**Kick-off: six-axis milling robot for a rental fleet**

A rental firm wants robot arms that mill large blocks of polystyrene foam for stage sets, boat plugs and concrete formwork. Each hirer has a fenced cell and a concrete floor, but no robot specialist. Units go out for months, are driven hard and come back dirty. We plan 400 a year. The control cabinet is a separate project.

What the firm needs:

- 125 kg payload at 3.2 m, from the upright axis to the wrist centre.
- A full turn about the base. The three main axes must reach 80° a second and the wrist axes 100° a second.
- Finished foam within 1 mm of its form.
- Tool flange to ISO 9409-1-160-11-M12, so that the firm's other tools fit. Each unit leaves with the firm's 4.5 kW, 18,000 rpm spindle (ER32, cutters up to 20 mm), ready to run on 400 V.
- At most 2.5 t complete, for the usual hire forklift. What stands on the floor may cover 1.1 × 1.0 m and is held by M24 floor anchors.
- Foam dust gets everywhere, and units are hosed down between hires: drives and electronics to IP65.
- Hirers will run it into its end stops. A crash may cost a small part, never a main one.
- A fitter must be able to set any axis back to zero on site without a measuring rig, and to free each axis while the drives are off.

The works cost should stay below €45,000, without spindle and cabinet.

We machine, turn, cut gears, weld, cut and bend sheet, paint and assemble in house. Outside we can call on foundries for sand, die and investment casting, forges, moulders, extruders, heat treaters, platers, spring makers, board assemblers and the usual drive and bearing suppliers.

**Design reasoning**

**1. What the loads ask**

The payload alone, 125 kg at the tool flange, loads the shoulder with 125 × 9.81 × 3.07 m = 3.8 kN m. With the arm's own weight I estimate 11 to 12 kN m at full stretch. The other cases are an emergency stop, a run into an end stop, and dust. Foam cutting forces are small beside these.

The links are 320 mm from the upright axis to the shoulder, 1,280 mm to the elbow, then 200 mm up and 1,592 mm along to the wrist. Stretched out, that gives 3.2 m.

**2. Carrying the arm's weight: a spring balancer**

- Without balancing, axis 2 would need a drive rated at more than twice the 5.39 kN m reducer I choose.
- A counterweight giving 8.8 kN m at 0.6 m weighs 1.5 t and breaks the 2.5 t limit.
- Two nested springs behind the shoulder do it. At full forward lean they are squeezed by 417 mm: 417 × 108 N/mm = 45 kN, on a lever of 196 mm, or 8.8 kN m.

The outer spring then sees about 860 MPa of shear (29 kN on a 270 mm coil of 30 mm wire). It is therefore 52CrMoV4, shot-peened and preset.

**3. Drives, axis by axis**

One 26 N m motor type serves axes 1 to 3, and one 5.2 N m type serves axes 5 and 6. This keeps spares and cost down.

| Axis | Motor × ratio, N m | Rated at joint, N m | What it must do |
|---|---|---|---|
| 1 | 26 × 185 = 4,810 | 4,000 | accelerate only |
| 2 | 26 × 261 = 6,790 | 5,390 | about 4,000 reaching forward at a third of the lean, where the springs give less; the full rating at worst (estimates) |
| 3 | 26 × 211 = 5,490 | 4,410 | payload 2,200, wrist and forearm about 1,700 |
| 4 | 15 × 50.3 = 754 | 715 | payload centre up to about 0.55 m off the axis, since the wrist's tilting part takes a share |
| 5 | 5.2 × 150.8 = 784 | 715 | the same 0.55 m |
| 6 | 5.2 × 93 = 484 | 365 | payload centre up to 0.30 m off the axis |

Axis 2 sets the motor speed: 90° a second × 261 is 3,900 rpm, inside the motor's 4,200.

Axes 1, 2, 3 and 6 use bought cycloidal reducers, whose own bearings carry the joints. Axis 4 needs a hollow middle for cables, so it gets spur gears that we cut ourselves instead of a second hollow reducer. Axis 5 gets them too: they bridge the 264 mm from the joint to its motor, which sits behind it. Axis 4 runs on two taper roller bearings, axis 5 on an angular-contact bearing in each cheek. The same output pinion serves both.

**4. Holding 1 mm with spur gears**

Each layshaft stands on an eccentric axle, and motors 4 and 5 slide in their seats, so every mesh is set to 0.03 mm of play. That leaves 1 minute of arc at axis 4 and 1.5 at axis 5. The cutter's tip lies up to 0.68 m from axis 5, so 1.5 minutes is 0.3 mm there. An encoder on each joint itself would help, but is left out for cost unless the 1 mm needs it.

**5. Weight far out costs most**

- Base, frame, lower arm and elbow housing are ductile iron, sand cast. At 400 a year the patterns pay, and cored castings give rooms for gears and cables.
- The forearm is an iron tube of 176 mm, then a 450 mm aluminium extender, which saves about 16 kg over iron at 2.2 m from the shoulder. The wrist housing is aluminium too.
- Wrist motors could sit at the elbow and drive through nested shafts. I put them in the wrist: two motors of 5.2 kg cost the shoulder 0.3 kN m, and the forearm stays free for the harness.
- Ten M12 at each forearm flange hold 10 × 35 kN × 0.15 × 0.102 m = 5.4 kN m, against axis 4's peak of 2.1.

**6. Stops that take the crash**

A fixed 36 mm pin and a 48 mm lug at a radius of 272 mm would take 18° out of the full turn. So the pin of axis 1 swings on a pivot. The drive's peak of 11 kN m puts 40 kN on it: 40 kN × 67 mm / 4,580 mm³ = 590 MPa, which quenched and tempered 42CrMo4 bears, with a yield of 750 MPa. A harder blow bends the pin, and a new one goes in.

Axes 2 and 3 use four identical bolted steel blocks with polyurethane buffers. Axis 5 has two rubber pads. Axes 4 and 6 turn ±300° and are limited in software only.

**7. Floor plate**

The robot stands on a steel plate of 940 × 870 × 38.1 mm with eight anchors. Four welded pads carry the feet, so only the pads need facing, not the whole plate. Eight M24 bolts, one round pin and one diamond pin hold the base.

**8. Cables and hoses**

- The arm's harness lies half a turn in the base, rises through hollow axis 1, and passes the shoulder and elbow through grommets on their axes.
- A separate forearm harness joins it at two plug pairs behind motor 3, so the wrist comes off complete.
- The spindle cable could be strapped along the forearm, but axis 4 turns ±300° and would wind it up. It runs through a 42.4 mm stainless tube above the forearm, on two posts.
- Two air hoses end at couplings beside the balancer.

**9. Site service**

Each joint has a reamed 6 mm hole on either side; a two-pin gauge enters both only at zero. Six brake buttons sit sunk in a guard and work only while a seventh is held. They need the cabinet's 24 V, not its drives.

**Making**

- Large castings: sand cast, milled, drilled, painted.
- Gears: 16MnCr5, turned, hobbed, case-hardened, ground on their flanks and fits.
- Shafts, pins and flanges: turned.
- Balancer springs and circuit boards: made outside.
- Spindle block, boom posts and clamps: milled from sawn aluminium.
- Covers and brackets: laser-cut, some bent. There are no press tools to pay off at this volume.
- Bought: motors, reducers, bearings, seals, buffers, connectors, spindle.

**Assembly**

1. Join frame, reducer 1 and base at the bench; bolt them to the plate.
2. Fit reducer 2, motors 1 and 2 and the stops.
3. Hang the lower arm, bolting it through its outer opening.
4. Build the elbow with its drives aside, set the gears, bolt it on.
5. Fit the round arm covers, forearm tube and extender.
6. Build the wrist with its harness aside; draw the harness back through the forearm and bolt the wrist on.
7. Close the balancer in a press, hang it, jack its piston and pin it to the upright arm.
8. Fit the spindle and the cable tube, then lay the arm's harness.
9. Fit boards, with sealant on the screws through their cover, and remaining covers, fill with oil, run in, set the zeros.

**Check against the brief**

- Reach 3.2 m: met with nothing to spare, 3,200 mm with the lower arm at its forward limit of 85°.
- Payload 125 kg: to be tested. By estimate, axis 2 has no margin in its worst posture. Its load in every posture must be worked out from the final weights; above 5,390 N m it needs a larger reducer.
- Full turn: the joint gives ±180°, but the cables don't yet. At +180°, and at that end only, the base's cable loop closes to a radius of about 62 mm where 79 is wanted; its length and path must be worked out anew to keep 79 mm.
- Speeds: met on axis 1, 110° a second, and on the wrist axes, 120 or more. Axes 2 and 3 are geared for 90, but with the full payload this is to be tested: at 80° a second axis 2's worst load asks 5,390 N m × 1.4 rad/s = 7.5 kW at the joint. With a sixth lost in the gearing, as on axis 1, that is 9 kW of a 5.5 kW motor, for a second or two. If the motor's overload curve doesn't allow that at 3,480 rpm, axis 2 needs a stronger motor, and the shared type is lost. The same goes for axis 3, whose 3,900 N m × 1.4 rad/s come to 6.5 kW with that loss, at 2,810 rpm.
- 1 mm form: not shown. One minute of arc at axis 1 is 0.9 mm at full reach, so the play and flexing of all joints must be added up, then tested. Above 1 mm, the joints need their own encoders.
- Tool flange, spindle and 400 V: met, with eleven M12 on 160 mm and a 400 V, 4.5 kW, 18,000 rpm ER32 spindle.
- Mass: met, about 2,070 kg of 2,500. Fork pockets or lifting points are still to be added.
- Floor space: met, the plate covers 940 × 870 mm of the 1,100 × 1,000 allowed. The connector guard overhangs it by 270 mm. The pull on the plate's M24 anchors has to be worked out.
- IP65: not met yet, and to be tested once sealed. Of the sheet covers, only the board cover and the cable lid have gaskets, and the arm's cable room is not sealed. So the plugs of motors 5 and 6, the backs of the base's sockets and the boards' cable entry must themselves be sealed to IP65. The screws that hold boards and battery to their cover leave gaps of 0.2 to 0.3 mm in its holes, so they are set in silicone sealant, which fills them.
- Crash costs a small part: not met yet on axes 4 and 6, to be tested on the others. Axes 4 and 6 have no hard stops, so an overrun there would strain the cables. Both need a hard stop that acts first, just beyond the narrower limits that the spindle cable asks for below; if these still allow more than one turn, how the stop can do so has to be worked out.
- Zeroing and freeing on site: met, by the gauge holes and brake buttons. A freed arm can drop, so it must be propped first.
- Cost: not costed; the parts must be priced against the €45,000 before release. Shared motors, the shared pinion, our own spur gears, single resolvers and untooled sheet parts serve it.
- Still open: near the ends of axis 4's range the spindle cable bends too tightly at the tube's mouths. It carries 400 V, and axis 6 winds it too, so the software limits of both axes must be drawn in to where it still bends freely, at angles to be found by trial. The life of springs, gears and reducers in months of hard use isn't shown: it must be worked out, for the outer spring at 360 to 860 MPa each full lean, then tested.

**Open points**

The model that follows has none of these changes yet.

- Its release waits for the base's cable loop, the sealing, the hard stops, the limits of axes 4 and 6, the costing, and the sums, additions and tests named above.
- The motors of axes 2 and 3 hold it up only if their overload curve falls short, axis 2's reducer only if its load exceeds 5,390 N m, and joint encoders only if the error exceeds 1 mm.

design.py (build123d, millimetres) builds the pieces and their assembly, and ends with product, the parts list, where each made piece names the folder of its shop programs. Its other words: bodies: what moves as one, the first standing still; joins: how the copies of a body hold; joints: a tree, each at 0 in the pose drawn; loops: pins that close a linkage; couples: gears, screws, belts and cables; followers: pushed along until they touch; springs: their two ends; order: each copy with the way it comes from, and how far; show: about six seconds of the product at work; stands: false if it is held, hung or bolted down; mounted: what a wall, door or bench holds; pushed: stays until it is moved on; yearly: how many are made in a year; spec: the ratings, loads, sizes and flows of such a product; drives: what moves each axis; tools: tool points with their payload; harnesses: wires and cables with their ends, holds and runs, cut to length; tolerances: datums, sizes and fits that matter, by piece. Part 1 of 5:

FILE: design.py
"""Six-axis industrial robot, 125 kg at 3.2 m, with a milling spindle and its cable boom."""

import math
from bisect import bisect
from collections import defaultdict, namedtuple
from contextlib import contextmanager
from functools import cache
from itertools import accumulate
from typing import NamedTuple

from build123d import *


# ---------------------------------------------------------------- axes
# In each link's own frame x points forward, y to the left and z up, with all axes at zero.
SHOULDER_X, SHOULDER_Z = 320, 780
ARM_LENGTH = 1280
ELBOW_OFFSET = 200
FOREARM_LENGTH = 1592
FLANGE_X = 200
POSE = {1: -35, 2: 36, 3: 26, 4: 0, 5: -61, 6: 0}
RANGE = {1: (-180, 180), 2: (-65, 85), 3: (-180, 70), 4: (-300, 300), 5: (-120, 120), 6: (-300, 300)}
SPEED = {1: 110, 2: 90, 3: 90, 4: 150, 5: 120, 6: 235}  # degrees a second
PAYLOAD = 125

# ---------------------------------------------------------------- shop sizes
# The large castings fit only the gantry table: their seats are circled with a finishing cut, not bored in line
STOCK = 4  # on cast faces that are machined
DRAFT = 1.5
LEAD_IN = 0.6  # chamfer of bores, spigots and shaft ends
PLAY = 0.06  # off a spigot or a sliding shaft
TIGHT = 0.04  # on a pressed shaft
SNUG = 0.01  # on the seat of a small bearing
THIN, THICK = 3.04, 4.76  # sheet
GASKET = 1.5
# Socket screws of class 12.9, by size: pitch, tap drill, clearance hole, head, key, counterbore.
Thread = namedtuple("Thread", "pitch core clear head key sink")
METRIC = {3: Thread(0.5, 2.5, 3.4, 5.5, 2.5, 6.5), 4: Thread(0.7, 3.3, 4.5, 7, 3, 8), 5: Thread(0.8, 4.2, 5.5, 8.5, 4, 10), 6: Thread(1, 5, 6.6, 10, 5, 11),
          8: Thread(1.25, 6.8, 9, 13, 6, 15), 10: Thread(1.5, 8.5, 11, 16, 8, 18), 12: Thread(1.75, 10.2, 13.5, 18, 10, 20),
          16: Thread(2, 14, 17.5, 24, 14, 26), 24: Thread(3, 21, 25, 36, 36, 48)}
TAPER_PLUGS = {10: (1, 8), 16: (1.5, 10)}  # pitch, length
WASHERS, THIN_NUTS = {8: (8.4, 16, 1.6), 12: (13, 24, 2.5)}, {8: (13, 4), 12: (18, 6)}  # bore, diameter, thickness; flats, height

# ---------------------------------------------------------------- platform and base
PLATFORM = (940, 870, 38.1)
ANCHOR_PITCH = (784, 644)  # taken both ways: two anchors just outside each foot
FOOT_PAD = (120, 240, 40)
FOOT_ANGLES = (45, 135, 225, 315)
FOOT_BOLT_R, FOOT_BOLT_ANGLE = 400, 7.5
FOOT_R, FOOT_WIDTH, FOOT_T, FOOT_RIB = 450, 230, 48, 16
BELL_R, BELL_H, BELL_WALL = 345, 182, 34
BASE_TOP, BASE_DECK_T = 200, 50
TUNNEL_X, TUNNEL_WIDTH, TUNNEL_H = -550, 310, 204
NOSE_X, NOSE_WIDTH = 450, 250
STOP_R, STOP_LUG, STOP_LUG_TOP = 272, (60, 48), 236
BELL_RIB_ANGLES, BELL_RIB_R, BELL_RIB_TOP = range(30, 136, 15), 318, 192  # on both sides
GUARD_LENGTH = 190
DRAIN_R, DRAIN_Z, DRAIN_D, DRAIN_SUNK = 150, 170, 10, 8  # the oil of axis 1 leaves through the deck and the right rib

# ---------------------------------------------------------------- frame
HUB_Z, DECK_Z = 292, 395
CENTRE_SEAT_Z = HUB_Z + 60  # the centre gear's upper bearing
HUB_R, DECK_R = 234, 262
DRUM_R, DRUM_RIGHT, DRUM_LEFT, DRUM_WALL = 250, -20, 150, 33
MOTOR_1_R, MOTOR_1_ANGLE = 170, 130
PIVOT_X, PIVOT_Z, BALANCER_Y = -365, 632, -215
EAR_R, EAR_T, EAR_GAP = 72, 40, 420
HATCH_X, HATCH_Y, HATCH_Z, HATCH = 240, 254, 500, (270, 140)
# Rows of a lofted body: place along it, two sizes across, two sizes high, fullness, parting.
TOWER_ROWS = [(300, 85, 215, -70, 70, 2.2, 0), (348, 78, 308, -120, 185, 2.5, 0), (400, 75, 375, -105, 238, (3.2, 2.6), 0),
              (450, 73, 425, -65, 250, (4, 3), 0), (540, 71, 485, -38, 248, (4.5, 4), 0), (585, 70, 512, -32, 212, (4.5, 5), 0),
              (640, 70, 541, -30, 150, (4.5, 6), 0), (710, 70, 563, -30, 140, (5, 6), 0), (1030, 70, 570, -30, 140, (5, 6), 0)]
TOWER_ROOM_ROWS = [(380, 104, 312, -70, 190, 2.7, 60), (410, 101, 350, -62, 210, 3, 60), (450, 98, 390, -35, 224, 3.5, 60), (535, 96, 450, -10, 222, 4, 60),
                   (575, 96, 475, -2, 186, 4, 60), (630, 96, 505, 2, 126, 4, 60), (670, 96, 520, 4, 118, 4, 60)]

# ---------------------------------------------------------------- balancer, along its own z from the trunnions
BALANCER_R, BALANCER_WALL = 180, 26
BALANCER_REAR, BALANCER_MOUTH, BALANCER_END_T = -205, 350, 26
CRANK = (-205, -20)  # the eye pin on the lower arm
LUG_IN, LUG_OUT = BALANCER_Y - 18, BALANCER_Y - 68

# ---------------------------------------------------------------- lower arm
ARM_WALL, ARM_PARTING = 13, -268
ARM_FOOT_Y, ARM_HEAD_Y, ARM_BACK_Y = -90, -182, -345
# Both ends are as short as the machine's table asks
ARM_ROWS = [(z, x0, x1, y0, y1, n, ARM_PARTING) for z, x0, x1, y0, y1, n in [
    (-152, -142, 190, -335, -104, 4.5), (110, -122, 226, -336, -104, 4.5), (240, -104, 238, -337, -106, 4.5),
    (370, -108, 235, -338, -112, 4.5), (600, -134, 217, -338, -135, 4.5), (850, -161, 203, -338, -168, 4.5),
    (1020, -178, 184, -337, -188, 4.5), (1170, -182, 163, -336, -192, 4.5), (1414, -160, 146, -335, -192, 4.5)]]
ARM_ENDS = dict(start=(152, "z"), end=(134, "z"))
ARM_HOLE, ARM_HOLE_D = (40, 568), 80
ARM_HATCH_AT, ARM_HATCH = (40, 600), (170, 440)
ARM_RIB_R = 272
ARM_BOSSES = ((212, 690), (203, 820))  # on the front edge
# The end stops of axes 2 and 3: the blocks' radius and their angle beyond the range; the lug's inner and outer radius, and its tip's y.
Stop = namedtuple("Stop", "r beyond inner outer tip")
STOP_2, STOP_3 = Stop(218, 27, 196, 252, -26), Stop(192, 30, 174, 220, -146)
STOP_BLOCK, BUFFER = (50, 86, 60), (50, 30, 56)

# ---------------------------------------------------------------- elbow housing and forearm
ELBOW_R, ELBOW_RIGHT, ELBOW_LEFT = 180, -120, 90
BARREL_HALF, BARREL_R, BARREL_WAIST = 190, 121, 110
CASE_DEPTH, CASE_FLOOR, CASE_WALL = 85, 22, 17
CAP_FLANGE, CAP_DEPTH = 14, 82
TUBE_START, TUBE_END, TUBE_D = 218, 657, 176
EXTENDER_LENGTH, EXTENDER_D = 450, 166
TUBE_FLANGE_D, TUBE_FLANGE_T, TUBE_PCD, TUBE_PILOT = 230, 25, 204, 160

# ---------------------------------------------------------------- wrist, from its centre
WRIST_X = TUBE_END + EXTENDER_LENGTH - FOREARM_LENGTH
CHEEK_R, CHEEK_IN, CHEEK_FLOOR, CHEEK_OUT = 128, 98, 120, 164
GEAR_GAP = 60  # between the walls that carry the gears' axles; it makes the right cheek the deeper one
WRIST_ROWS = [(WRIST_X - STOCK, -117, 117, -117, 117, 2, 0), (-455, -120, 119, -117, 117, 2.1, 0), (-400, -162, 150, -115, 115, 3.5, 0),
              (-345, -200, 184, -116, 116, 6, 0), (-230, -205, 189, -121, 121, 6.5, 0), (-100, -205, 189, -127, 127, 6.5, 0),
              (CHEEK_R, -205, 189, -CHEEK_R, CHEEK_R, 6.5, 0)]
THROAT_X, THROAT_HALF, THROAT_SLANT = -134, 26, RANGE[5][1] - 88
RELIEF_Z, RELIEF_SLANT = 67, THROAT_SLANT + 15  # beyond the buffers the throat falls away from the tool flange
TILT_R, TILT_REAR, TILT_FRONT, TILT_HALF = 95, -92, 92, 92

# ---------------------------------------------------------------- spindle and boom
SPACER_LENGTH, SPACER_NECK, SPACER_HEAD, SPACER_T = 160, 114, 180, 24
BLOCK = (176, 180, 105)
SPINDLE_SQUARE, SPINDLE_TOP, SPINDLE_BOTTOM, SPINDLE_AXIS = 130, 72, -140, 70
NOSE_D, NOSE_LENGTH, CHUCK_D, CHUCK_LENGTH = 82, 48, 50, 50
COLLET_D, COLLET_LENGTH, COLLET_TAPER, COLLET_THREAD, COLLET_NUT_H = 32, 40, 8, 40, 23  # ER32, ISO 15488
CUTTER_D, CUTTER_LENGTH = 20, 220
BOOM_D, BOOM_WALL, BOOM_FROM, BOOM_TO, BOOM_TILT = 42.4, 2, -505, 1190, 2.3  # it ends short of the cheeks, which swing past it with axis 4
BOOM_PAD_Z, BOOM_HEIGHT, BOOM_POSTS = 324, 142, (-130, 130)

# ---------------------------------------------------------------- drives
# A motor's flange lies on z = 0 and its body along +z; its shaft stands out by end, and the pinion's shank is pressed in two diameters deep.
# The top speeds of axes 1 to 3 need 3400, 3900 and 3200 rpm, where the main motor runs at constant power.
Motor = namedtuple("Motor", "name sold flange square length pcd screw flange_t pilot shaft end shank socket_z grams")
MAIN_MOTOR = Motor("Main motor", "AC servo motor 400 V 26 N m, 5.5 kW from 2000 to 4200 rpm, with 24 V 52 N m brake, resolver and thermistor", 176, 166, 280, 200, 12, 17, 114.3, 40, 20, 24, 254, 27000)
FOREARM_MOTOR = Motor("Forearm motor", "AC servo motor 3 kW 400 V 15 N m with 24 V 32 N m brake, resolver and thermistor", 126, 120, 280, 145, 8, 13, 80, 25, 24, 15, 0, 14000)
WRIST_MOTOR = Motor("Wrist motor", "AC servo motor 1.5 kW 400 V 5.2 N m with 24 V 11 N m brake, resolver and thermistor", 100, 98, 165, 115, 6, 11, 70, 20, 14, 12, 88, 5200)
PILOT_LENGTH, CROSS_PIN = 4, 8
MOTOR_SHIFT = 0.3  # motors 4 and 5 slide so far in their seats, to set their pinions' play
O_RING_CORD = 3
SHAFT_SEAL_RIM, SHAFT_SEAL_WIDTH = 7.5, 7  # DIN 3760: 40 x 55, 25 x 40 and 20 x 35

# A reducer's case flange bears on z = 0; its input lies toward -z, and its output face at z = out.
Reducer = namedtuple("Reducer", "name sold ratio flange flange_t pilot rear front out pcd screw screws carrier out_pcd out_screw out_screws spigot pinion hollow grams")
BASE_REDUCER = Reducer("Base reducer", "hollow cycloidal reducer 4900 N m, 185:1, with centre gear", 185, 464, 30, 400, 25, 85, 92, 434, 16, 12, 330, 270, 16, 12, 200, 144, 110, 88000)
SHOULDER_REDUCER = Reducer("Shoulder reducer", "cycloidal reducer 5390 N m, 261:1", 261, 380, 30, 328, 50, 62, 70, 354, 12, 16, 270, 200, 16, 12, 150, 32, 0, 68000)
ELBOW_REDUCER = Reducer("Elbow reducer", "cycloidal reducer 4410 N m, 211:1", 211, 330, 25, 280, 45, 55, 62, 306, 12, 12, 228, 180, 16, 9, 120, 32, 0, 50000)
FLANGE_REDUCER = Reducer("Flange reducer", "cycloidal reducer 412 N m, 93:1", 93, 190, 14, 156, 20, 32, 38, 174, 8, 8, 124, 78, 10, 6, 50, 16, 0, 8000)
CENTRE_GEAR_RATIO = 6.7
CRANKS, RING_PINS = 3, 40

Stage = namedtuple("Stage", "module pinion wheel shift")
STAGES_4 = (Stage(1.5, 12, 114, 0.4), Stage(3, 17, 90, 0.3))
STAGES_5 = (Stage(1, 15, 113, 0.3), Stage(1.5, 20, 108, 0.3), STAGES_4[1]._replace(wheel=63))
# Each mesh is set to this play in turn, from the output back: by turning its pinion's eccentric axle, and last by sliding the motor.
MESH_PLAY, ECCENTRIC = 0.03, 0.2
# The raceway, the two ends, the foot's length, the thread and its flats; the needle cages' diameter and width; the thrust washers' diameter.
Axle = namedtuple("Axle", "name d end foot thread flats cage cage_width washer")
OUTPUT_AXLE, SECOND_AXLE = Axle("Output", 20, 16, 16, 12, 8, 28, 25, 42), Axle("Second", 15, 12, 11, 8, 5.5, 19, 17, 26)
THRUST_T, AXLE_GRIP, AXLE_CORD = 1.9, 19.05, 2
MOTOR_4_AT, MOTOR_4_TURN = (-194, -30), 12  # from the tube's axis, seen from behind

Bearing = namedtuple("Bearing", "name sold bore d width cone grams")
FRONT_BEARING = Bearing("Tube front bearing", "taper roller bearing 32928, 140 x 190 x 32", 140, 190, 32, 7, 2500)
REAR_BEARING = Bearing("Tube rear bearing", "taper roller bearing 32926, 130 x 180 x 32", 130, 180, 32, 7, 2300)
CHEEK_BEARING = Bearing("Cheek bearing", "angular contact ball bearing 71820, 100 x 125 x 13", 100, 125, 13, 2, 310)
PIVOT_BEARING = Bearing("Pivot bearing", "sealed maintenance-free spherical plain bearing GE40, 40 x 62 x 28", 40, 62, 28, 0, 310)
PIVOT_BALL, PIVOT_SOCKET_WIDTH = 53, 22
EYE_BEARING = Bearing("Eye bearing", "sealed spherical roller bearing BS2-2208 with grease groove, 40 x 80 x 28", 40, 80, 28, 0, 570)
CENTRE_BEARING = Bearing("Centre bearing", "deep groove ball bearing 61822, 110 x 140 x 16", 110, 140, 16, 0, 500)

Seal = namedtuple("Seal", "name bore d width")
SLEEVE_SEAL = Seal("Sleeve seal", 95, 110, 10)
TUBE_SEAL = Seal("Tube seal", 160, 190, 13)
LINER_SEAL = Seal("Liner seal", 80, 100, 10)
CHEEK_SEAL = Seal("Cheek seal", 100, 118, 8)

Spring = namedtuple("Spring", "wire d coils free")
OUTER_SPRING, INNER_SPRING = Spring(30, 300, 6, 690), Spring(23, 230, 8.5, 690)
SPRING_GRADE, SPRING_MPA = "52CrMoV4", 1650  # EN 10089, quenched and tempered

# Cable clips by the bundle that they hold.
BASE_BUNDLE, ARM_BUNDLE, ELBOW_BUNDLE, WRIST_BUNDLE, HAND_BUNDLE, SPINDLE_CABLE, BATTERY_D = 34, 26, 22, 16, 12, 19, 22
CLIP_WIDTH, CLIP_BAND, CLIP_LINER, CLIP_GRIP = 15, 1, 1.8, 2.2


# ================================================================ shapes
UPRIGHT = Plane((0, 0, 0), x_dir=(0, 0, 1), z_dir=(0, 1, 0))  # rows run along z, across x, high along y
ON_FLOOR = (Align.CENTER, Align.CENTER, Align.MIN)


def top(z, x=0, y=0):
    return Plane((x, y, z), x_dir=(1, 0, 0), z_dir=(0, 0, 1))


def under(z, x=0, y=0):
    return Plane((x, y, z), x_dir=(1, 0, 0), z_dir=(0, 0, -1))


def left(y, x=0, z=0):
    return Plane((x, y, z), x_dir=(-1, 0, 0), z_dir=(0, 1, 0))


def right(y, x=0, z=0):
    return Plane((x, y, z), x_dir=(1, 0, 0), z_dir=(0, -1, 0))


def front(x, y=0, z=0):
    return Plane((x, y, z), x_dir=(0, 1, 0), z_dir=(1, 0, 0))


def rear(x, y=0, z=0):
    return Plane((x, y, z), x_dir=(0, -1, 0), z_dir=(-1, 0, 0))


def polar(r, angle):
    return r * math.cos(math.radians(angle)), r * math.sin(math.radians(angle))


def ring(d, count, start=None):
    """Points on a bolt circle; they straddle the x axis unless a start angle is given."""
    return [polar(d / 2, (180 / count if start is None else start) + 360 * k / count) for k in range(count)]


def corners(w, h, x=0, y=0):
    return [(x + i * w / 2, y + j * h / 2) for i, j in ((1, -1), (1, 1), (-1, 1), (-1, -1))]


def slab(w, h, r, x=0, y=0):
    """The corner circles of a rounded rectangle."""
    return [(u, v, r) for u, v in corners(w - 2 * r, h - 2 * r, x, y)]


def disc(d, x=0, y=0):
    return [(x, y, d / 2)]


def grown(circles, by):
    return [(x, y, r + by) for x, y, r in circles]


def outline(circles):
    """The face inside a belt laid anticlockwise round circles (x, y, r)."""
    if len(circles) == 1:
        x, y, r = circles[0]
        return Face(Wire.make_circle(r, top(0, x, y)))
    pairs = list(zip(circles, circles[1:] + circles[:1]))
    normals = [math.atan2(b[1] - a[1], b[0] - a[0]) - math.acos((a[2] - b[2]) / math.dist(a[:2], b[:2])) for a, b in pairs]
    on = lambda c, t: (c[0] + c[2] * math.cos(t), c[1] + c[2] * math.sin(t))
    edges = []
    for (a, b), t, after in zip(pairs, normals, normals[1:] + normals[:1]):
        edges += [Edge.make_line(on(a, t), on(b, t)), Edge.make_three_point_arc(on(b, t), on(b, t + (after - t) % math.tau / 2), on(b, after))]
    return Face(Wire(edges))


def pad(plane, circles, height, edge=0, draft=DRAFT):
    """A drafted boss that stands on a plane, with its top edge rounded."""
    with BuildPart() as boss:
        extrude(outline(circles), amount=height, taper=draft)
        if edge:
            fillet(boss.faces().sort_by(Axis.Z)[-1 if height > 0 else 0].edges(), edge)
    return plane.location * boss.part


def prism(plane, circles, height):
    return pad(plane, circles, height, draft=0)


def turned(profile, plane=Plane.XY):
    """A body of revolution about the plane's normal, from corners (r, z) or (r, z, fillet)."""
    with BuildPart() as round_body:
        with BuildSketch(Plane.XZ) as half:
            with BuildLine():
                Polyline([p[:2] for p in profile], close=True)
            make_face()
            for r, z, radius in (p for p in profile if len(p) == 3):
                fillet(half.vertices().sort_by_distance((r, z, 0))[0], radius)
        revolve(axis=Axis.Z)
    return plane.location * round_body.part


def tube(bore, d, z0, z1, plane=Plane.XY):
    return turned([(bore / 2, z0), (d / 2, z0), (d / 2, z1), (bore / 2, z1)], plane)


def section(x, y0, y1, z0, z1, n, mid, slope):
    """The outline across x: y0 to y1 wide at height mid, z0 to z1 high, of fullness n above and below, leaning in by slope."""
    y, half, edges = (y0 + y1) / 2, (y1 - y0) / 2, []
    for high, power in zip((z1 - mid, z0 - mid), n):
        lean = min(slope * abs(high), 0.6 * half)
        turns = [k * math.pi / 400 for k in range(401)]
        rise = [abs(math.sin(t)) ** (2 / power) if 0 < k < 400 else 0 for k, t in enumerate(turns)]
        fine = [Vector(x, y + (half - lean * r) * math.copysign(abs(math.cos(t)) ** (2 / power), math.cos(t)), mid + high * r) for t, r in zip(turns, rise)]
        run = [0, *accumulate((b - a).length for a, b in zip(fine, fine[1:]))]
        spots = [(bisect(run, s := run[-1] * k / 12) - 1, s) for k in range(1, 12)]
        points = [fine[0], *(fine[i] + (fine[i + 1] - fine[i]) * ((s - run[i]) / (run[i + 1] - run[i])) for i, s in spots), fine[-1]]
        ways = [Vector(0, -lean, way * high).normalized() * (run[-1] / 12) for way in (1, -1)]
        edges.append(Edge.make_spline(points, ways, parameters=list(range(13)), scale=False))
    return Wire(edges)


def rounded(row, depth, how):
    """Rows that close an end as a barrel about y or z."""
    x, y0, y1, z0, z1, n, mid = row
    y, rows = (y0 + y1) / 2, []
    for f in (0.12, 0.2, 0.3, 0.4, 0.5, 0.6, 0.7, 0.8, 0.87, 0.93, 0.97, 0.99, 1):
        fy, fz = (1, f) if how == "y" else (f, 1 - (1 - f) ** 4 * 1.3)
        rows.append((x + depth * (1 - math.sqrt(1 - f * f)), y + (y0 - y) * fy, y + (y1 - y) * fy, mid + (z0 - mid) * fz, mid + (z1 - mid) * fz, n, mid))
    return rows


def even(rows):
    """Rows at even steps, on curves that pass through the given ones without overshooting."""
    flat = [(*r[:5], *(r[5] if isinstance(r[5], tuple) else (r[5], r[5])), r[6]) for r in rows]
    steps = [math.hypot(b[0] - a[0], max(abs(v - u) for u, v in zip(a[1:5], b[1:5]))) for a, b in zip(flat, flat[1:])]
    rates = [[(v - u) / h for u, v in zip(a, b)] for a, b, h in zip(flat, flat[1:], steps)]
    slopes = [rates[0], *([2 * p * q / (p + q) if p * q > 0 else 0 for p, q in zip(a, b)] for a, b in zip(rates, rates[1:])), rates[-1]]
    out, count = [], min(max(round(sum(steps) / 25), 16), 64)
    for i in range(count):
        s, k = i * sum(steps) / (count - 1), 0
        while k < len(steps) - 1 and s > steps[k]:
            s, k = s - steps[k], k + 1
        t, h = s / steps[k], steps[k]
        r = [(1 + 2 * t) * (1 - t) ** 2 * a + t * (1 - t) ** 2 * h * p + t * t * (3 - 2 * t) * b + t * t * (t - 1) * h * q
             for a, b, p, q in zip(flat[k], flat[k + 1], slopes[k], slopes[k + 1])]
        out.append((*r[:5], (r[5], r[6]), r[7]))
    return out


def panelled(sections, across=7, along=3):
    """A long loft, built of small panels."""
    wires = [Wire([e.trim(k / across, (k + 1) / across) for e in wire.edges() for k in range(across)]) for wire in sections]
    lengths = [Shell.make_loft(wires[k:k + along + 1]) for k in range(0, len(wires) - 1, along)]
    return Solid(Shell([Face(wires[0]), *(panel for length in lengths for panel in length.faces()), Face(wires[-1])]))


def body(rows, wall=0, start=None, end=None, at=Plane.XY):
    """A smooth drafted solid through rows; with a wall, the room inside it. start and end are (depth, barrel axis)."""
    if wall:
        near = [(rows[max(k - 1, 0)], rows[min(k + 1, len(rows) - 1)]) for k in range(len(rows))]
        rows = [(r[0], *(r[i] + wall * math.hypot(1, (b[i] - a[i]) / (b[0] - a[0])) * (1 if i % 2 else -1) for i in range(1, 5)), *r[5:])
                for r, (a, b) in zip(rows, near)]
    if start:
        rows = rounded((rows[0][0] + wall, *rows[0][1:]), start[0] - wall, start[1]) + rows[1:]
    if end:
        rows = rows[:-1] + rounded((rows[-1][0] - wall, *rows[-1][1:]), wall - end[0], end[1])[::-1]
    rows = even(rows)
    near = [(rows[max(k - 1, 0)], rows[min(k + 1, len(rows) - 1)]) for k in range(len(rows))]
    steep = [min(math.hypot(1, max(abs(b[1] - a[1]), abs(b[2] - a[2])) / (b[0] - a[0])), 4) for a, b in near]
    sections = [at * section(*r, math.tan(math.radians(DRAFT)) * s) for r, s in zip(rows, steep)]
    return panelled(sections) if rows[-1][0] - rows[0][0] > 1000 else Solid.make_loft(sections)


# ================================================================ machined features; each plane's normal points out of the metal
class Milled(NamedTuple):
    """All inside the circles, from above the plane down to depth; band is the width that holds metal, where the middle is cored."""
    on: Plane
    circles: list
    depth: float
    above: float
    band: float
    kind: str

    def cutters(self):
        if self.kind != "seat":
            return [prism(self.on.offset(-self.depth), self.circles, self.depth + self.above)]
        x, y, r = self.circles[0]
        mouth = [(r, self.above)] if self.above else [(r, -LEAD_IN), (r + LEAD_IN + 0.2, 0.2)]
        return [self.on.location * Pos(x, y) * turned([(0, -self.depth), (r, -self.depth), *mouth, (0, mouth[-1][1])])]


def facing(on, circles, band=0, above=STOCK + 5):
    return Milled(on, circles, 0, above, band, "face")


def pocket(on, circles, depth, band=0, above=0):
    return Milled(on, circles, depth, above, band, "pocket")


def seat(on, d, depth, band=0, at=(0, 0), above=0):
    """A fitting bore; it has a lead-in where its mouth lies on the plane."""
    return Milled(on, disc(d, *at), depth, above, band, "seat")


class Holes(NamedTuple):
    """Drilled holes of full diameter down to depth; kind is drill, ream, tap or flat."""
    on: Plane
    at: list
    d: float
    depth: float
    kind: str = "drill"
    thread: tuple = ()  # size, pitch, depth

    def cutters(self):
        r = self.d / 2
        wall = [(r, -self.thread[2]), (self.thread[0] / 2, -self.thread[2]), (self.thread[0] / 2, 0.2)] if self.thread else [(r, 0.2)]
        hole = turned([(0, -self.depth - (0 if self.kind == "flat" else 0.6 * r)), (r, -self.depth), *wall, (0, 0.2)])
        return [self.on.location * Pos(*p) * hole for p in self.at]


def tapped(on, at, m, engaged, pitch=0):
    core = m - pitch if pitch else METRIC[m].core
    pitch = pitch or METRIC[m].pitch
    depth = math.ceil(engaged + 2 * pitch)
    return Holes(on, at, core, math.ceil(depth + 2 * pitch), "tap", (m, pitch, depth))


def spotfaced(on, at, d, above=STOCK + 2):
    return Holes(on.offset(above), at, d, above, "flat")


class Bolts(NamedTuple):
    """A screwed joint on the face of its tapped piece; the heads bear grip above that face."""
    on: Plane
    at: list
    m: int
    length: float
    grip: float

    def tapped(self):
        return tapped(self.on, self.at, self.m, self.length - self.grip)

    def clear(self, face=Plane.XY):
        """The holes in the clamped piece, in which the joint lies on face."""
        return Holes(face.offset(self.grip), self.at, METRIC[self.m].clear, self.grip + 1)

    def sunk(self, above, face=Plane.XY):
        return spotfaced(face.offset(self.grip), self.at, METRIC[self.m].sink, above)


class Clip(NamedTuple):
    """A P-clip on a face; its bundle runs along the plane's y."""
    on: Plane
    d: float
    length: float = 12
    sheet: float = 0  # on sheet of this thickness, its screw goes through into a lock nut

    @property
    def bolt(self):
        return Bolts(self.on, [(clip_reach(self.d), 0)], 6, self.length, CLIP_GRIP)

    def hole(self, face=Plane.XY):
        """Its screw's hole in a sheet that lies on face."""
        return [tuple(face.to_local_coords(self.on.from_local_coords(self.bolt.at[0])))[:2]], METRIC[6].clear

    def features(self, above=STOCK + 2):
        return [spotfaced(self.on, [(self.d / 4 + 2, 0)], 50, above), self.bolt.tapped()]


def clip_reach(d):
    return d / 2 + 9


def clip_height(d):
    return d / 2 + CLIP_LINER + CLIP_BAND


def oil_ports(on, at, wall, above=0, engaged=12):
    """DIN 3852 ports M16x1.5, drilled on into the gear room."""
    thread = tapped(on, at, 16, engaged, 1.5)
    return [spotfaced(on, at, 24, above)] * bool(above) + [thread._replace(depth=max(wall, thread.depth))]


def taper_port(on, at, m, depth, sunk=0):
    """For a taper plug DIN 906, drilled on to depth."""
    pitch, length = TAPER_PLUGS[m]
    return tapped(on, at, m, length + sunk, pitch)._replace(depth=depth)


def zero_hole(on):
    """Each axis has one on either side of its joint; a two-pin gauge enters both only at its zero"""
    return Holes(on.offset(2), [(0, 0)], 6, 10, "ream")


def machine(features):
    """Cuts the features out of the part that is being built."""
    for kinds in (("face",), ("seat", "flat"), ("pocket", "drill", "ream", "tap")):
        if cutters := [cutter for feature in features if feature.kind in kinds for cutter in feature.cutters()]:
            add(cutters, mode=Mode.SUBTRACT)


def spun(plane, angle, x=0, y=0):
    """The plane moved to its point (x, y) and turned about its normal."""
    return Plane(plane.location * Pos(x, y) * Rot(0, 0, angle))


def around(circles, inset, count, start=0.0):
    """Evenly spaced points inside an outline."""
    wire = outline(grown(circles, -inset)).outer_wire()
    return [(round(p.X, 1), round(p.Y, 1)) for p in (wire.position_at((k + start) / count) for k in range(count))]


class Round(NamedTuple):
    """A stepped turned piece: from start along z, the outer and the inner diameters, each as (d, where it ends)."""
    start: float
    outer: list
    inner: list = ()

    def side(self, inside=False):
        """Corners (r, z) of the outer or the inner side, with the standing edges chamfered."""
        steps, way = (self.inner or [(0, self.outer[-1][1])], -1) if inside else (self.outer, 1)
        points, z = [], self.start
        for k, (d, end) in enumerate(steps):
            rises = [way * (d - steps[j][0]) / 2 if 0 <= j < len(steps) else d for j in (k - 1, k + 1)]
            first, last = (LEAD_IN * (d > 0 and rise > 2 * LEAD_IN and end - z > 3 * LEAD_IN) for rise in rises)
            points += [(d / 2 - way * first, z)] * bool(first) + [(d / 2, z + first), (d / 2, end - last)] + [(d / 2 - way * last, end)] * bool(last)
            z = end
        return points

    def solid(self):
        bore = self.side(inside=True)
        if len(bore) > 2:  # a blind bore closes on the axis
            bore = [p for k, p in enumerate(bore) if p[0] or k in (0, 1, len(bore) - 2, len(bore) - 1)]
        return turned(self.side() + bore[::-1])


def turned_piece(blank, features=()):
    with BuildPart() as piece:
        add(blank.solid())
        machine(features)
    return piece.part


def casting(skin, cores, features):
    with BuildPart() as piece:
        add(skin)
        for core in cores:
            add(core, mode=Mode.SUBTRACT)
        machine(features)
    return piece.part


def flat_piece(circles, thickness, holes, window=()):
    """Cut from sheet: holes as (points, diameter), and a window inside circles."""
    with BuildPart() as piece:
        with BuildSketch():
            add(outline(circles))
            if window:
                add(outline(window), mode=Mode.SUBTRACT)
            for points, d in holes:
                with Locations(points):
                    Circle(d / 2, mode=Mode.SUBTRACT)
        extrude(amount=thickness)
    return piece.part


class Angle(NamedTuple):
    """A bracket with one bend: its foot lies on z = 0 toward -x, and its leg's outer face stands on x = 0."""
    foot: float
    leg: float
    width: float
    foot_holes: list
    screw: int
    leg_holes: list  # (y, z)
    leg_screw: int = 6
    t: float = THICK
    radius: float = 6

    def bolts(self, on, length):
        return Bolts(on, self.foot_holes, self.screw, length, self.t)

    def clip(self, on, d, turn=0):
        """The clip on the leg's first hole; its bundle runs up the leg unless it is turned."""
        return Clip(Plane(on.location * front(0, *self.leg_holes[0]).location * Rot(0, 0, turn) * Pos(-clip_reach(d), 0)), d, 16, self.t)


def bent_piece(a):
    with BuildPart() as bracket:
        with BuildSketch(Plane.XZ) as side:
            Polygon((-a.foot, 0), (0, 0), (0, a.leg), (-a.t, a.leg), (-a.t, a.t), (-a.foot, a.t), align=None)
            fillet(side.vertices().sort_by_distance((-a.t, a.t, 0))[0], a.radius)
            fillet(side.vertices().sort_by_distance((0, 0, 0))[0], a.radius + a.t)
        extrude(amount=a.width / 2, both=True)
        fillet(bracket.edges().filter_by(Axis.Z).group_by(Axis.X)[0] + bracket.edges().filter_by(Axis.X).group_by(Axis.Z)[-1], a.radius)
        with Locations(top(a.t)), Locations(a.foot_holes):
            Hole(METRIC[a.screw].clear / 2, a.t + 1)
        with Locations(front(0)), Locations(a.leg_holes):
            Hole(METRIC[a.leg_screw].clear / 2, a.t + 1)
    return bracket.part


class Teeth(NamedTuple):
    """Involute spur teeth of 20 degrees from z0 to z1, the first on +x."""
    module: float
    count: int
    shift: float
    z0: float
    z1: float

    @property
    def tip(self):
        return self.module * (self.count + 2 + 2 * self.shift)

    def wire(self):
        m, alpha = self.module, math.radians(20)
        pitch, tip = m * self.count / 2, self.tip / 2 + 0.1
        base, root = pitch * math.cos(alpha), self.tip / 2 - 2.25 * m
        involute = lambda a: math.tan(a) - a
        thick = m * (math.pi / 2 + 2 * self.shift * math.tan(alpha)) - MESH_PLAY / 2
        half = lambda r: math.degrees(thick / (2 * pitch) + involute(alpha) - involute(math.acos(min(base / r, 1))))
        radii = [root + (tip - root) * f for f in (0, 0.12, 0.28, 0.5, 0.75, 1)]
        edges, step = [], 360 / self.count
        for a in (k * step for k in range(self.count)):
            up, down = ([polar(r, a + way * half(r)) for r in radii] for way in (-1, 1))
            edges += [Edge.make_spline([Vector(p) for p in up]), Edge.make_line(up[-1], down[-1]), Edge.make_spline([Vector(p) for p in down[::-1]]),
                      Edge.make_three_point_arc(down[0], polar(root, a + step / 2), polar(root, a + step - half(root)))]
        return Wire(edges)


def pinion_teeth(stage, z0, z1):
    return Teeth(stage.module, stage.pinion, stage.shift, z0, z1)


def wheel_teeth(stage, z0, z1):
    return Teeth(stage.module, stage.wheel, -stage.shift, z0, z1)


def centres(stage):
    return stage.module * (stage.pinion + stage.wheel) / 2


def gear_piece(blank, teeth, features=()):
    with BuildPart() as gear:
        add(blank.solid())
        machine(features)
        gaps = Face(Wire.make_circle(teeth.tip / 2 + 2), [teeth.wire()])
        extrude(Pos(0, 0, teeth.z0) * gaps, amount=teeth.z1 - teeth.z0, dir=(0, 0, 1), mode=Mode.SUBTRACT, clean=False)
    return gear.part


# ================================================================ bought parts
def make_screw(m, length):
    """ISO 4762."""
    with BuildPart() as screw:
        edge = min(0.12 * m, 0.6)
        head = METRIC[m].head / 2
        add(turned([(0, -length), (m / 2 - edge, -length), (m / 2, edge - length), (m / 2, 0), (head, 0), (head, 0.9 * m), (head - 0.09 * m, m), (0, m)]))
        with BuildSketch(top(m)):
            RegularPolygon(METRIC[m].key / 2, 6, major_radius=False)
        extrude(amount=-0.55 * m, mode=Mode.SUBTRACT)
    return screw.part


def make_foot_bolt():
    """ISO 4017 M24x90."""
    with BuildPart() as bolt:
        with BuildSketch():
            RegularPolygon(METRIC[24].key / 2, 6, major_radius=False)
        extrude(amount=15)
        add(turned([(0, 0), (18, 0), (21, 2.4), (21, 12.6), (17.9, 15), (0, 15)]), mode=Mode.INTERSECT)
        add(turned([(0, -90), (11.4, -90), (12, -89.4), (12, 0), (0, 0)]))
    return bolt.part


def make_ring(bore, d, width):
    with BuildPart() as washer:
        Cylinder(d / 2, width, align=ON_FLOOR)
        Hole(bore / 2)
    return washer.part


def make_nut(m, flats, height, locking=False):
    """A hexagon nut; a locking one has a collar with a nylon ring."""
    r, corner, edge = flats / 2, 0.58 * flats, min(0.062 * flats, 0.2 * height)
    with BuildPart() as nut:
        with BuildSketch():
            RegularPolygon(r, 6, major_radius=False)
        extrude(amount=height)
        add(turned([(m / 2, 0), (r - 0.05, 0), (corner, edge), (corner, height - edge), (r - 0.05, height), (m / 2, height)]), mode=Mode.INTERSECT)
        if locking:
            add(turned([(m / 2, height), (0.94 * r, height), (0.94 * r, height + 0.3 * m, 0.14 * r), (m / 2, height + 0.3 * m)]))
    return nut.part


def make_dowel(d, length):
    """ISO 2338."""
    with BuildPart() as pin:
        Cylinder(d / 2, length, align=ON_FLOOR)
        chamfer(pin.edges().filter_by(GeomType.CIRCLE), d / 10)
    return pin.part


def make_oil_plug():
    """DIN 908 M16x1.5."""
    with BuildPart() as plug:
        add(turned([(0, -12), (7, -12), (8, -11), (8, 0), (10.5, 0), (10.5, 2.5), (10, 3), (0, 3)]))
        with BuildSketch(top(3)):
            RegularPolygon(4, 6, major_radius=False)
        extrude(amount=-7.5, mode=Mode.SUBTRACT)
    return plug.part


def make_taper_plug(m):
    """DIN 906, flush with its face."""
    with BuildPart() as plug:
        add(Round(-TAPER_PLUGS[m][1], [(m, 0)]).solid())
        with BuildSketch():
            RegularPolygon(m / 4, 6, major_radius=False)
        extrude(amount=-TAPER_PLUGS[m][1] / 2, mode=Mode.SUBTRACT)
    return plug.part


GREASE_NIPPLE_D = 6  # thread, major diameter
GREASE_NIPPLE_DEEP = 5.5  # length of the thread
GREASE_NIPPLE_AF = 7  # hexagon, across flats
GREASE_NIPPLE_BODY = 3  # height of the hexagon
GREASE_NIPPLE_ANGLE = 0  # the head's lean from the thread's axis
GREASE_NIPPLE_Z = 3  # height at which the head's axis leaves the thread's
GREASE_NIPPLE_OUT = 0  # along the head's axis to its foot
GREASE_NIPPLE_HEAD = 6.5  # diameter of the head's bead, which the coupler grips


def make_grease_nipple_nipple():
    lean = math.radians(GREASE_NIPPLE_ANGLE)
    along = (math.sin(lean), 0, math.cos(lean))
    with BuildPart() as nipple:
        Cylinder(GREASE_NIPPLE_D / 2, GREASE_NIPPLE_DEEP, align=(Align.CENTER, Align.CENTER, Align.MAX))
        chamfer(nipple.edges().group_by(Axis.Z)[0], 0.6)
        with BuildSketch():
            RegularPolygon(GREASE_NIPPLE_AF / 2, 6, major_radius=False, rotation=30)  # a flat faces +x
        extrude(amount=GREASE_NIPPLE_BODY)
        with BuildSketch(Plane(origin=(0, 0, GREASE_NIPPLE_Z), x_dir=(along[2], 0, -along[0]), z_dir=(0, -1, 0))):  # half the head
            f = GREASE_NIPPLE_OUT
            Polygon((0, 0), (3, 0), (3, f), (2.45, f + 1.4), (2.45, f + 2.8), (GREASE_NIPPLE_HEAD / 2, f + 3.8), (GREASE_NIPPLE_HEAD / 2, f + 4.9), (1.6, f + 7.5), (0, f + 7.5), align=None)
        revolve(axis=Axis((0, 0, GREASE_NIPPLE_Z), along))
        with Locations(Plane(origin=(0, 0, GREASE_NIPPLE_Z), x_dir=(along[2], 0, -along[0]), z_dir=along).offset(GREASE_NIPPLE_OUT + 7.5)):
            Cylinder(1, 1, mode=Mode.SUBTRACT)
            with Locations((0, 0, -0.9)):
                Sphere(0.9)  # the ball that closes it
        with Locations((0, 0, -GREASE_NIPPLE_DEEP)):
            Cylinder(1.25, GREASE_NIPPLE_DEEP + GREASE_NIPPLE_Z, align=(Align.CENTER, Align.CENTER, Align.MIN), mode=Mode.SUBTRACT)
    return nipple.part


def make_diamond_pin():
    """A 20 mm dowel whose upper third bears only across x."""
    with BuildPart() as pin:
        add(make_dowel(20, 60))
        with BuildSketch(top(FOOT_PAD[2])):
            Circle(11)
            Polygon((8, 0), (0, 14), (-8, 0), (0, -14), mode=Mode.SUBTRACT)
        extrude(amount=20, mode=Mode.SUBTRACT)
    return pin.part


def make_diamond_dowel(d, length):
    """Its shank is p6; its upper half slides in on two narrow lands, which bear only across x"""
    with BuildPart() as pin:
        add(make_dowel(d + TIGHT / 2, length))
        with BuildSketch(mode=Mode.PRIVATE) as head:
            Circle((d - PLAY) / 2)
            Polygon((0.4 * d, 0), (0, 0.6 * d), (-0.4 * d, 0), (0, -0.6 * d), mode=Mode.INTERSECT)
        with BuildSketch(top(length / 2)):
            Circle(d)
            add(head.sketch, mode=Mode.SUBTRACT)
        extrude(amount=length / 2, mode=Mode.SUBTRACT)
    return pin.part


def race(b):
    """The radius at which a bearing's rings meet, at z = 0 and at its other face."""
    middle = b.bore / 2 + (b.d - b.bore) * (0.27 if b.cone else 0.16)
    return middle - b.cone / 2, middle + b.cone / 2


def make_inner_ring(b):
    low, high = race(b)
    with BuildPart() as inner:
        add(turned([(b.bore / 2, 0, 0.6), (low, 0), (high, b.width), (b.bore / 2, b.width, 0.6)]))
    return inner.part


def make_outer_ring(b):
    low, high = race(b)
    with BuildPart() as outer:
        add(turned([(low + 0.05, 0), (b.d / 2, 0, 0.6), (b.d / 2, b.width, 0.6), (high + 0.05, b.width)]))
    return outer.part


def make_pivot_ball():
    with BuildPart() as ball:
        add(make_ring(PIVOT_BEARING.bore, PIVOT_BEARING.d, PIVOT_BEARING.width))
        with Locations(top(PIVOT_BEARING.width / 2)):
            Sphere(PIVOT_BALL / 2, mode=Mode.INTERSECT)
    return ball.part


def make_pivot_socket():
    with BuildPart() as socket, Locations(top(PIVOT_BEARING.width / 2)):
        Cylinder(PIVOT_BEARING.d / 2, PIVOT_SOCKET_WIDTH)
        Sphere(PIVOT_BALL / 2 + 0.05, mode=Mode.SUBTRACT)
    return socket.part


def make_seal(s):
    """A rotary shaft seal with its open side on z = 0."""
    r, rim, w = s.bore / 2, s.d / 2, s.width
    with BuildPart() as seal:
        add(turned([(rim - 2, 0), (rim, 0), (rim, w), (r + 1, w), (r + 1.5, w / 2), (r, w / 3), (r, w / 4), (r + 2.5, 1), (r + 3.5, w - 2), (rim - 2, w - 2)]))
    return seal.part


def make_o_ring(bore, cord=O_RING_CORD):
    with BuildPart() as o_ring:
        Torus((bore + cord) / 2, cord / 2)
    return o_ring.part


def o_ring_bore(m):
    return round(m.pilot) + 6


def make_clip_band(d):
    r, bend = d / 2 + CLIP_LINER + CLIP_BAND / 2, 2
    middle, upper, end = clip_height(d), CLIP_GRIP - CLIP_BAND / 2, clip_reach(d) + 7
    fall = math.degrees(math.asin((middle - upper - bend) / (r + bend)))
    knee = polar(r + bend, fall)[0]
    with BuildPart() as band:
        with BuildLine(Plane.XZ) as path:
            Line((end, CLIP_BAND / 2), (0, CLIP_BAND / 2))
            CenterArc((0, middle), r, -90, -270 - fall)
            CenterArc((knee, upper + bend), bend, 180 - fall, 90 + fall)
            Line((knee, upper), (end, upper))
        with BuildSketch(rear(end, 0, CLIP_BAND / 2)):
            Rectangle(CLIP_WIDTH, CLIP_BAND)
        sweep(path=path.line)
        with Locations((clip_reach(d), 0)):
            Cylinder(3.2, 2 * CLIP_GRIP + 1, mode=Mode.SUBTRACT)
    return band.part


def make_clip_liner(d):
    with BuildPart() as liner:
        add(tube(d, d + 2 * CLIP_LINER - 0.04, -CLIP_WIDTH / 2 - 1.2, CLIP_WIDTH / 2 + 1.2, right(0, 0, clip_height(d))))
    return liner.part


# ---------------------------------------------------------------- servo motors
def motor_bolts(m, on):
    return Bolts(on, ring(m.pcd, 4), m.screw, m.flange_t + 1.5 * m.screw, m.flange_t)


def motor_levels(m):
    """Where the front shield, the winding room, the rear shield and the housing end."""
    return [round(m.length * f) for f in (0.09, 0.59, 0.66, 0.82)]


def shaft_seal(m):
    """It sits in the pilot, and keeps the gears' oil from the winding and the dry brake"""
    return Seal(f"{m.name} seal", m.shaft, round(m.shaft + 2 * SHAFT_SEAL_RIM), SHAFT_SEAL_WIDTH)


def motor_section(m, square):
    """A square with its corners fluted for the screws."""
    with BuildSketch() as face:
        Rectangle(square, square)
        reach = m.pcd / 2 * math.sqrt(0.5) - METRIC[m.screw].head / 2 - 2
        with GridLocations(2 * reach + square, 2 * reach + square, 2, 2):
            RectangleRounded(square, square, METRIC[m.screw].head / 2 + 2, mode=Mode.SUBTRACT)
        fillet([v for v in face.vertices() if max(abs(v.X), abs(v.Y)) > square / 2 - 0.1], square / 30)
    return face.sketch


def motor_socket(m):
    """The mouth of the motor's socket: on its +x side, or on its lid."""
    if not m.socket_z:
        return top(m.length + 14, 0, -25)
    return front(m.square / 2 + (18 if m is MAIN_MOTOR else 4), 0, m.socket_z)


def make_motor_housing(m):
    shield, room, wall, end = motor_levels(m)
    bore, groove = 0.44 * m.square, o_ring_bore(m) - 0.6
    with BuildPart() as housing:
        with BuildSketch():
            RectangleRounded(m.flange, m.flange, m.flange / 7)
        extrude(amount=m.flange_t)
        extrude(motor_section(m, m.square), amount=end)
        extrude(top(room).location * motor_section(m, m.square + 2), amount=wall - room)
        add(Round(-PILOT_LENGTH, [(m.pilot - PLAY, 1)]).solid())
        add(turned([(0, -PILOT_LENGTH), (m.shaft / 2 + 0.5, -PILOT_LENGTH), (m.shaft / 2 + 0.5, 4), (m.shaft, 4), (m.shaft, shield), (bore, shield), (bore, room),
                    (m.shaft, room), (m.shaft, wall), (bore, wall), (bore, end), (0, end)]), mode=Mode.SUBTRACT)
        add(tube(groove, groove + 8, 0, 0.8 * O_RING_CORD), mode=Mode.SUBTRACT)
        machine([seat(under(-PILOT_LENGTH), shaft_seal(m).d, SHAFT_SEAL_WIDTH), motor_bolts(m, Plane.XY).clear()])
        if m is WRIST_MOTOR:
            add(prism(motor_socket(m), slab(38, 14, 2), -6))
    return housing.part


def make_motor_lid(m):
    end = motor_levels(m)[3]
    with BuildPart() as lid:
        extrude(top(end).location * motor_section(m, m.square + 2), amount=m.length - end - 2)
        chamfer(lid.edges().group_by(Axis.Z)[-1], m.square / 45)
        add(pad(top(m.length - 2), slab(0.6 * m.square, 0.6 * m.square, 10), 2, draft=30))
        add(prism(top(end), disc(0.8 * m.square), m.length - end - 6), mode=Mode.SUBTRACT)
        with Locations(top(m.length - 2)), PolarLocations(0.41 * m.square, 4):  # heads of the lid's screws
            Cylinder(m.square / 32, 2, align=ON_FLOOR)
        if m is not WRIST_MOTOR:
            add(prism(motor_socket(m), disc(26), -18))
    return lid.part


def make_motor_stator(m):
    shield, room = motor_levels(m)[:2]
    r, bore, head = 0.44 * m.square, 0.26 * m.square, 0.07 * m.length
    with BuildPart() as stator:
        add(turned([(bore + 3, shield + 2, 3), (r - 5, shield + 2, 3), (r - 5, shield + head), (r, shield + head), (r, room - head), (r - 5, room - head),
                    (r - 5, room - 2, 3), (bore + 3, room - 2, 3), (bore + 3, room - head), (bore, room - head), (bore, shield + head), (bore + 3, shield + head)]))
    return stator.part


def cross_hole(m):
    """The main motors hold the arm up, so a pin goes through shaft and shank as well."""
    return [Holes(front(m.shaft / 2, 0, CROSS_PIN + 1 - m.end), [(0, 0)], CROSS_PIN, m.shaft + 1)] * (m is MAIN_MOTOR)

def make_motor_rotor(m):
    shield, room, wall, end = motor_levels(m)
    head = 0.07 * m.length
    return turned_piece(Round(-m.end, [(m.shaft, shield + 1), (m.shaft + 6, shield + head), (0.52 * m.square - 1.6, room - head), (m.shaft + 6, room),
                                       (m.shaft, end), (m.shaft / 2, m.length - 10)], [(m.shank, 2 * m.shank - m.end + 2), (0, m.length - 10)]), cross_hole(m))


def make_motor_bearing(m):
    _, room, wall, _ = motor_levels(m)
    return make_ring(m.shaft + PLAY, 2 * m.shaft, wall - room - 0.1)


def make_motor_brake(m):
    """Flange, friction disc, armature and coil."""
    _, _, wall, end = motor_levels(m)
    d, step = 0.82 * m.square, (end - wall) / 7
    return turned_piece(Round(wall, [(d, wall + step), (0.8 * d, wall + 2 * step), (d, wall + 3 * step), (0.9 * d, wall + 3.2 * step), (d, end)], [(m.shaft + 0.4, end)]))


def make_motor_resolver(m):
    end = motor_levels(m)[3]
    return turned_piece(Round(end, [(m.shaft + 30, end + 4), (52, m.length - 12)], [(m.shaft + 2, end + 2), (m.shaft / 2 + 0.6, m.length - 12)]))


# ---------------------------------------------------------------- cycloidal reducers
def case_bolts(r, on, through=0):
    return Bolts(on, ring(r.pcd, r.screws), r.screw, 5 * math.ceil((r.flange_t + through + 1.5 * r.screw) / 5), r.flange_t + through)


def output_bolts(r, grip):
    return Bolts(top(r.out), ring(r.out_pcd, r.out_screws), r.out_screw, 5 * math.ceil((grip + 1.2 * r.out_screw) / 5), grip)


def reducer_level(r, share):
    return round(share * (r.rear + r.front) - r.rear, 1)


def reducer_bore(r):
    return round(0.4 * r.carrier + 0.6 * r.pilot)


def crank_points(r):
    return ring(round(0.72 * r.carrier if r.hollow else 0.6 * r.carrier), CRANKS, 0)


def spur_levels(r):
    return reducer_level(r, -0.11) - 2, -r.rear - 2


def carrier_post(r, by=0):
    """The section of the first of the posts that pass through the discs."""
    reach, size = crank_points(r)[0][0], 0.075 * r.carrier + by
    return [(*polar(1.08 * reach, 180 / CRANKS + way * 13), size) for way in (-1, 1)]


def make_reducer_case(r):
    with BuildPart() as case:
        add(Round(-r.rear, [(r.pilot - PLAY, 0), (r.flange, r.flange_t), (r.pilot - 2, r.front)], [(reducer_bore(r), r.front)]).solid())
        with BuildSketch(top(reducer_level(r, 0.21))), PolarLocations(reducer_bore(r) / 2, RING_PINS, 180 / RING_PINS):
            Circle(r.carrier / 55)
        extrude(amount=reducer_level(r, 0.63) - reducer_level(r, 0.21))
        machine([case_bolts(r, Plane.XY).clear()])
    return case.part


def make_reducer_carrier(r):
    low, high = reducer_level(r, 0.2), reducer_level(r, 0.64)
    with BuildPart() as carrier:
        add(Round(-r.rear, [(r.carrier, low)]).solid())
        add([prism(spun(top(low), 360 * k / CRANKS), carrier_post(r), high - low) for k in range(CRANKS)])
        add(Round(high, [(r.carrier, r.out), (r.spigot - PLAY, r.out + 5)]).solid())
        machine([Holes(under(-r.rear), crank_points(r), 0.1 * r.carrier, high + r.rear + 5, "flat"), output_threads(r)])
        if r.hollow:
            Hole(r.hollow / 2)
            machine([seat(under(-r.rear), CENTRE_BEARING.d, CENTRE_BEARING.width), Holes(top(r.out), [(0, DRAIN_R)], DRAIN_D, r.out - high)])
    return carrier.part


def output_threads(r):
    return Holes(top(r.out), ring(r.out_pcd, r.out_screws), r.out_screw, 1.8 * r.out_screw, "flat")


def make_reducer_disc(r):
    crest, lobes = reducer_bore(r) / 2 - r.carrier / 55 - 0.3, RING_PINS - 1
    wave = [polar(crest - r.carrier / 160 * (1, 0, 1, 2)[k % 4], 90 * k / lobes) for k in range(4 * lobes + 1)]
    with BuildPart() as lobed:
        with BuildSketch():
            add(Face(Wire([Edge.make_three_point_arc(*wave[k:k + 3]) for k in range(0, 4 * lobes, 2)])))
            with Locations(crank_points(r)):
                Circle(0.09 * r.carrier, mode=Mode.SUBTRACT)
            add([Rot(0, 0, 360 * k / CRANKS) * outline(carrier_post(r, 2)) for k in range(CRANKS)], mode=Mode.SUBTRACT)
            Circle((r.hollow or r.pinion) / 2 + 4, mode=Mode.SUBTRACT)
        extrude(amount=0.19 * (r.rear + r.front))
    return lobed.part


def make_reducer_crank(r):
    """Spur gear, journals, and the two eccentrics in their roller cages."""
    z0, z1 = spur_levels(r)
    return turned_piece(Round(z0, [(2 * crank_points(r)[0][0] - r.pinion - 0.6, z1), (0.1 * r.carrier, reducer_level(r, 0.2)),
                                   (0.18 * r.carrier, reducer_level(r, 0.64)), (0.1 * r.carrier, reducer_level(r, 0.64) + 4)]))


def make_reducer_bearing(r):
    return make_ring(r.carrier + PLAY, reducer_bore(r), 0.18 * (r.rear + r.front))


def make_reducer_seal(r):
    return make_seal(Seal(r.name, r.carrier, reducer_bore(r), round(0.12 * (r.rear + r.front))))


def centre_gear_sizes():
    """The diameters of motor 1's pinion and of the wheel that it drives, and the level of that wheel's back."""
    pinion = round(2 * MOTOR_1_R / (1 + CENTRE_GEAR_RATIO))
    return pinion, 2 * MOTOR_1_R - pinion - 0.6, spur_levels(BASE_REDUCER)[0] - 18


def make_centre_gear():
    r, (_, wheel, back) = BASE_REDUCER, centre_gear_sizes()
    hub, width = CENTRE_BEARING.bore + TIGHT / 2, CENTRE_BEARING.width
    return turned_piece(Round(HUB_Z - CENTRE_SEAT_Z - width, [(hub, HUB_Z - CENTRE_SEAT_Z), (118, back), (wheel, back + 16), (r.pinion, -r.rear - 2), (118, -r.rear), (hub, width - r.rear)],
                              [(SLEEVE_SEAL.bore + 3, width - r.rear)]))


def make_input_gear(r, m, distance):
    """On the motor's axis, with the reducer's flange that far ahead of the motor's."""
    d, _, back = centre_gear_sizes() if r.hollow else (r.pinion, 0, spur_levels(r)[0])
    far = back + 16 if r.hollow else spur_levels(r)[1]
    return turned_piece(Round(-distance - far, [(d, 2 - distance - back), (m.shank + 2, -m.end), (pressed_shank(m), 2 * m.shank - m.end)]), cross_hole(m))


def pressed_shank(m):
    return m.shank + (TIGHT if m is MAIN_MOTOR else 0.03)


# ================================================================ the outer bodies of the castings, with their stock
@cache
def foot_skin():
    """One foot, along x: a sole between two sloping ribs."""
    with BuildPart() as foot:
        add(pad(top(-STOCK), slab(260, FOOT_WIDTH, 16, FOOT_R - 130), BELL_H))
        with BuildSketch(Plane.XZ) as slope:
            Polygon((0, -20), (FOOT_R + 56, -20), (BELL_R + 22, BELL_H - 8), (0, BELL_H - 8), align=None)
            fillet(slope.vertices().sort_by_distance((BELL_R, BELL_H, 0))[0], 50)
        extrude(amount=FOOT_WIDTH, both=True, mode=Mode.INTERSECT)
        add(pad(top(BELL_H + 10), slab(260, FOOT_WIDTH - 2 * FOOT_RIB - 10, 22, BELL_R + 134), FOOT_T + 3 - BELL_H - 10, edge=6, draft=2), mode=Mode.SUBTRACT)
    return foot.part


@cache
def base_skin():
    with BuildPart() as skin:
        add(turned([(0, -STOCK), (BELL_R, -STOCK), (BELL_R - 14, BELL_H, 55), (180, BELL_H + 2, 8), (174, BASE_TOP + STOCK), (0, BASE_TOP + STOCK)]))
        add([Rot(0, 0, angle) * foot_skin() for angle in FOOT_ANGLES])
        add(pad(top(-STOCK), slab(270, NOSE_WIDTH, 85, NOSE_X - 135), BASE_TOP + 2, edge=45, draft=8))
        add(pad(top(-STOCK), slab(350, TUNNEL_WIDTH, 24, TUNNEL_X + 176), TUNNEL_H + 2, edge=14))
        with BuildSketch(top(-STOCK, TUNNEL_X + 18.5)):  # seat of the connector plate
            Rectangle(48, TUNNEL_WIDTH - 26)
        extrude(amount=TUNNEL_H - 14, taper=1.1)
        rib = pad(top(BELL_RIB_TOP - 46), slab(134, 34, 9, BELL_RIB_R - 66), 46, edge=6, draft=2)
        add([Rot(0, 0, way * angle) * rib for angle in BELL_RIB_ANGLES for way in (1, -1)])
        add(pad(top(BELL_H), slab(*STOP_LUG, 8, -STOP_R), STOP_LUG_TOP - BELL_H, edge=3, draft=2))  # stop lug
    return skin.part


EAR_OUTLINE = [(PIVOT_X, PIVOT_Z, EAR_R), (-230, 383, 43), (-190, 370, 32)]
BEAM_OUTLINE, BEAM_HOLLOW = slab(144, 96, 30, -208, DECK_Z - 35), slab(88, 40, 14, -208, DECK_Z - 36)  # a closed box against the springs' twist
EAR_FAR = BALANCER_Y - EAR_GAP / 2 - EAR_T
EAR_NEAR = BALANCER_Y + EAR_GAP / 2 + EAR_T


@cache
def cradle():
    """The two ears that carry the balancer, and the beam between them."""
    with BuildPart() as ears:
        add(pad(right(0), EAR_OUTLINE, STOCK - EAR_FAR, edge=8, draft=1))
        add(pad(right(0), EAR_OUTLINE, -EAR_NEAR - STOCK, edge=8, draft=1))
        add(pad(right(0), BEAM_OUTLINE, -EAR_FAR - 2, edge=8, draft=1))
    return ears.part


@cache
def cradle_gap():
    """The room for the balancer between the ears."""
    return prism(front(PIVOT_X - 2 * EAR_R, BALANCER_Y, DECK_Z + 210), slab(EAR_GAP, 400, 40), -PIVOT_X + 2 * EAR_R - 60)


@cache
def frame_skin():
    motor_x, motor_y = polar(MOTOR_1_R, MOTOR_1_ANGLE)
    with BuildPart() as skin:
        add(turned([(0, HUB_Z - 12), (HUB_R, HUB_Z - 12), (HUB_R, HUB_Z + 22, 20), (DECK_R, HUB_Z + 55, 30), (DECK_R, DECK_Z + 12), (0, DECK_Z + 12)]))
        add(pad(top(DECK_Z + 14), [(motor_x, motor_y, 126), (motor_x - 4, 0, 134)], -64, edge=24))  # seat of motor 1
        with BuildSketch(Plane.YZ):  # deck and underside fall away from the parting
            Polygon((-300, HUB_Z - 0.5), (0, HUB_Z - 5.8), (300, HUB_Z - 0.5), (300, DECK_Z + 2), (0, DECK_Z + 8), (-300, DECK_Z + 2), align=None)
        extrude(amount=300, both=True, mode=Mode.INTERSECT)
        add(cradle())
        add(body(TOWER_ROWS, end=(DRUM_R, "z"), at=UPRIGHT))
        add(pad(left(100, SHOULDER_X, SHOULDER_Z), disc(330), DRUM_LEFT + STOCK - 100, edge=6, draft=12))
        add(pad(left(60, HATCH_X, HATCH_Z), slab(HATCH[0] + 16, HATCH[1] + 16, 40), HATCH_Y + STOCK - 60, edge=4))
        add(turned([(0, HUB_Z - STOCK), (61, HUB_Z - STOCK), (65, DECK_Z), (0, DECK_Z)], top(0, STOP_R - 18)))  # boss of the stop pin
    return skin.part


@cache
def balancer_skin():
    r, back, mouth = BALANCER_R, BALANCER_REAR - STOCK, BALANCER_MOUTH + STOCK
    with BuildPart() as skin:
        add(turned([(0, back - 1), (r + 6, back - 1, 66), (r + 6, 84, 10), (r, 104, 10),
                    (r, mouth - 40, 40), (r - 4, mouth), (0, mouth)], front(0)))
        with BuildSketch():  # the rear wall falls away from the parting
            Polygon((back + 5, -250), (mouth + 9, -250), (mouth + 9, 250), (back + 5, 250), (back, 0), align=None)
        extrude(amount=250, both=True, mode=Mode.INTERSECT)
        for side in (left(120), right(-120)):
            add(pad(side, disc(150), EAR_GAP / 2 + 2 - 120, edge=5, draft=10))
        for way in (1, -1):  # lifting lug
            add(pad(right(0), [(-150, 186, 30), (-170, 120, 20), (-60, 165, 20)], way * 16, edge=5))
    return skin.part
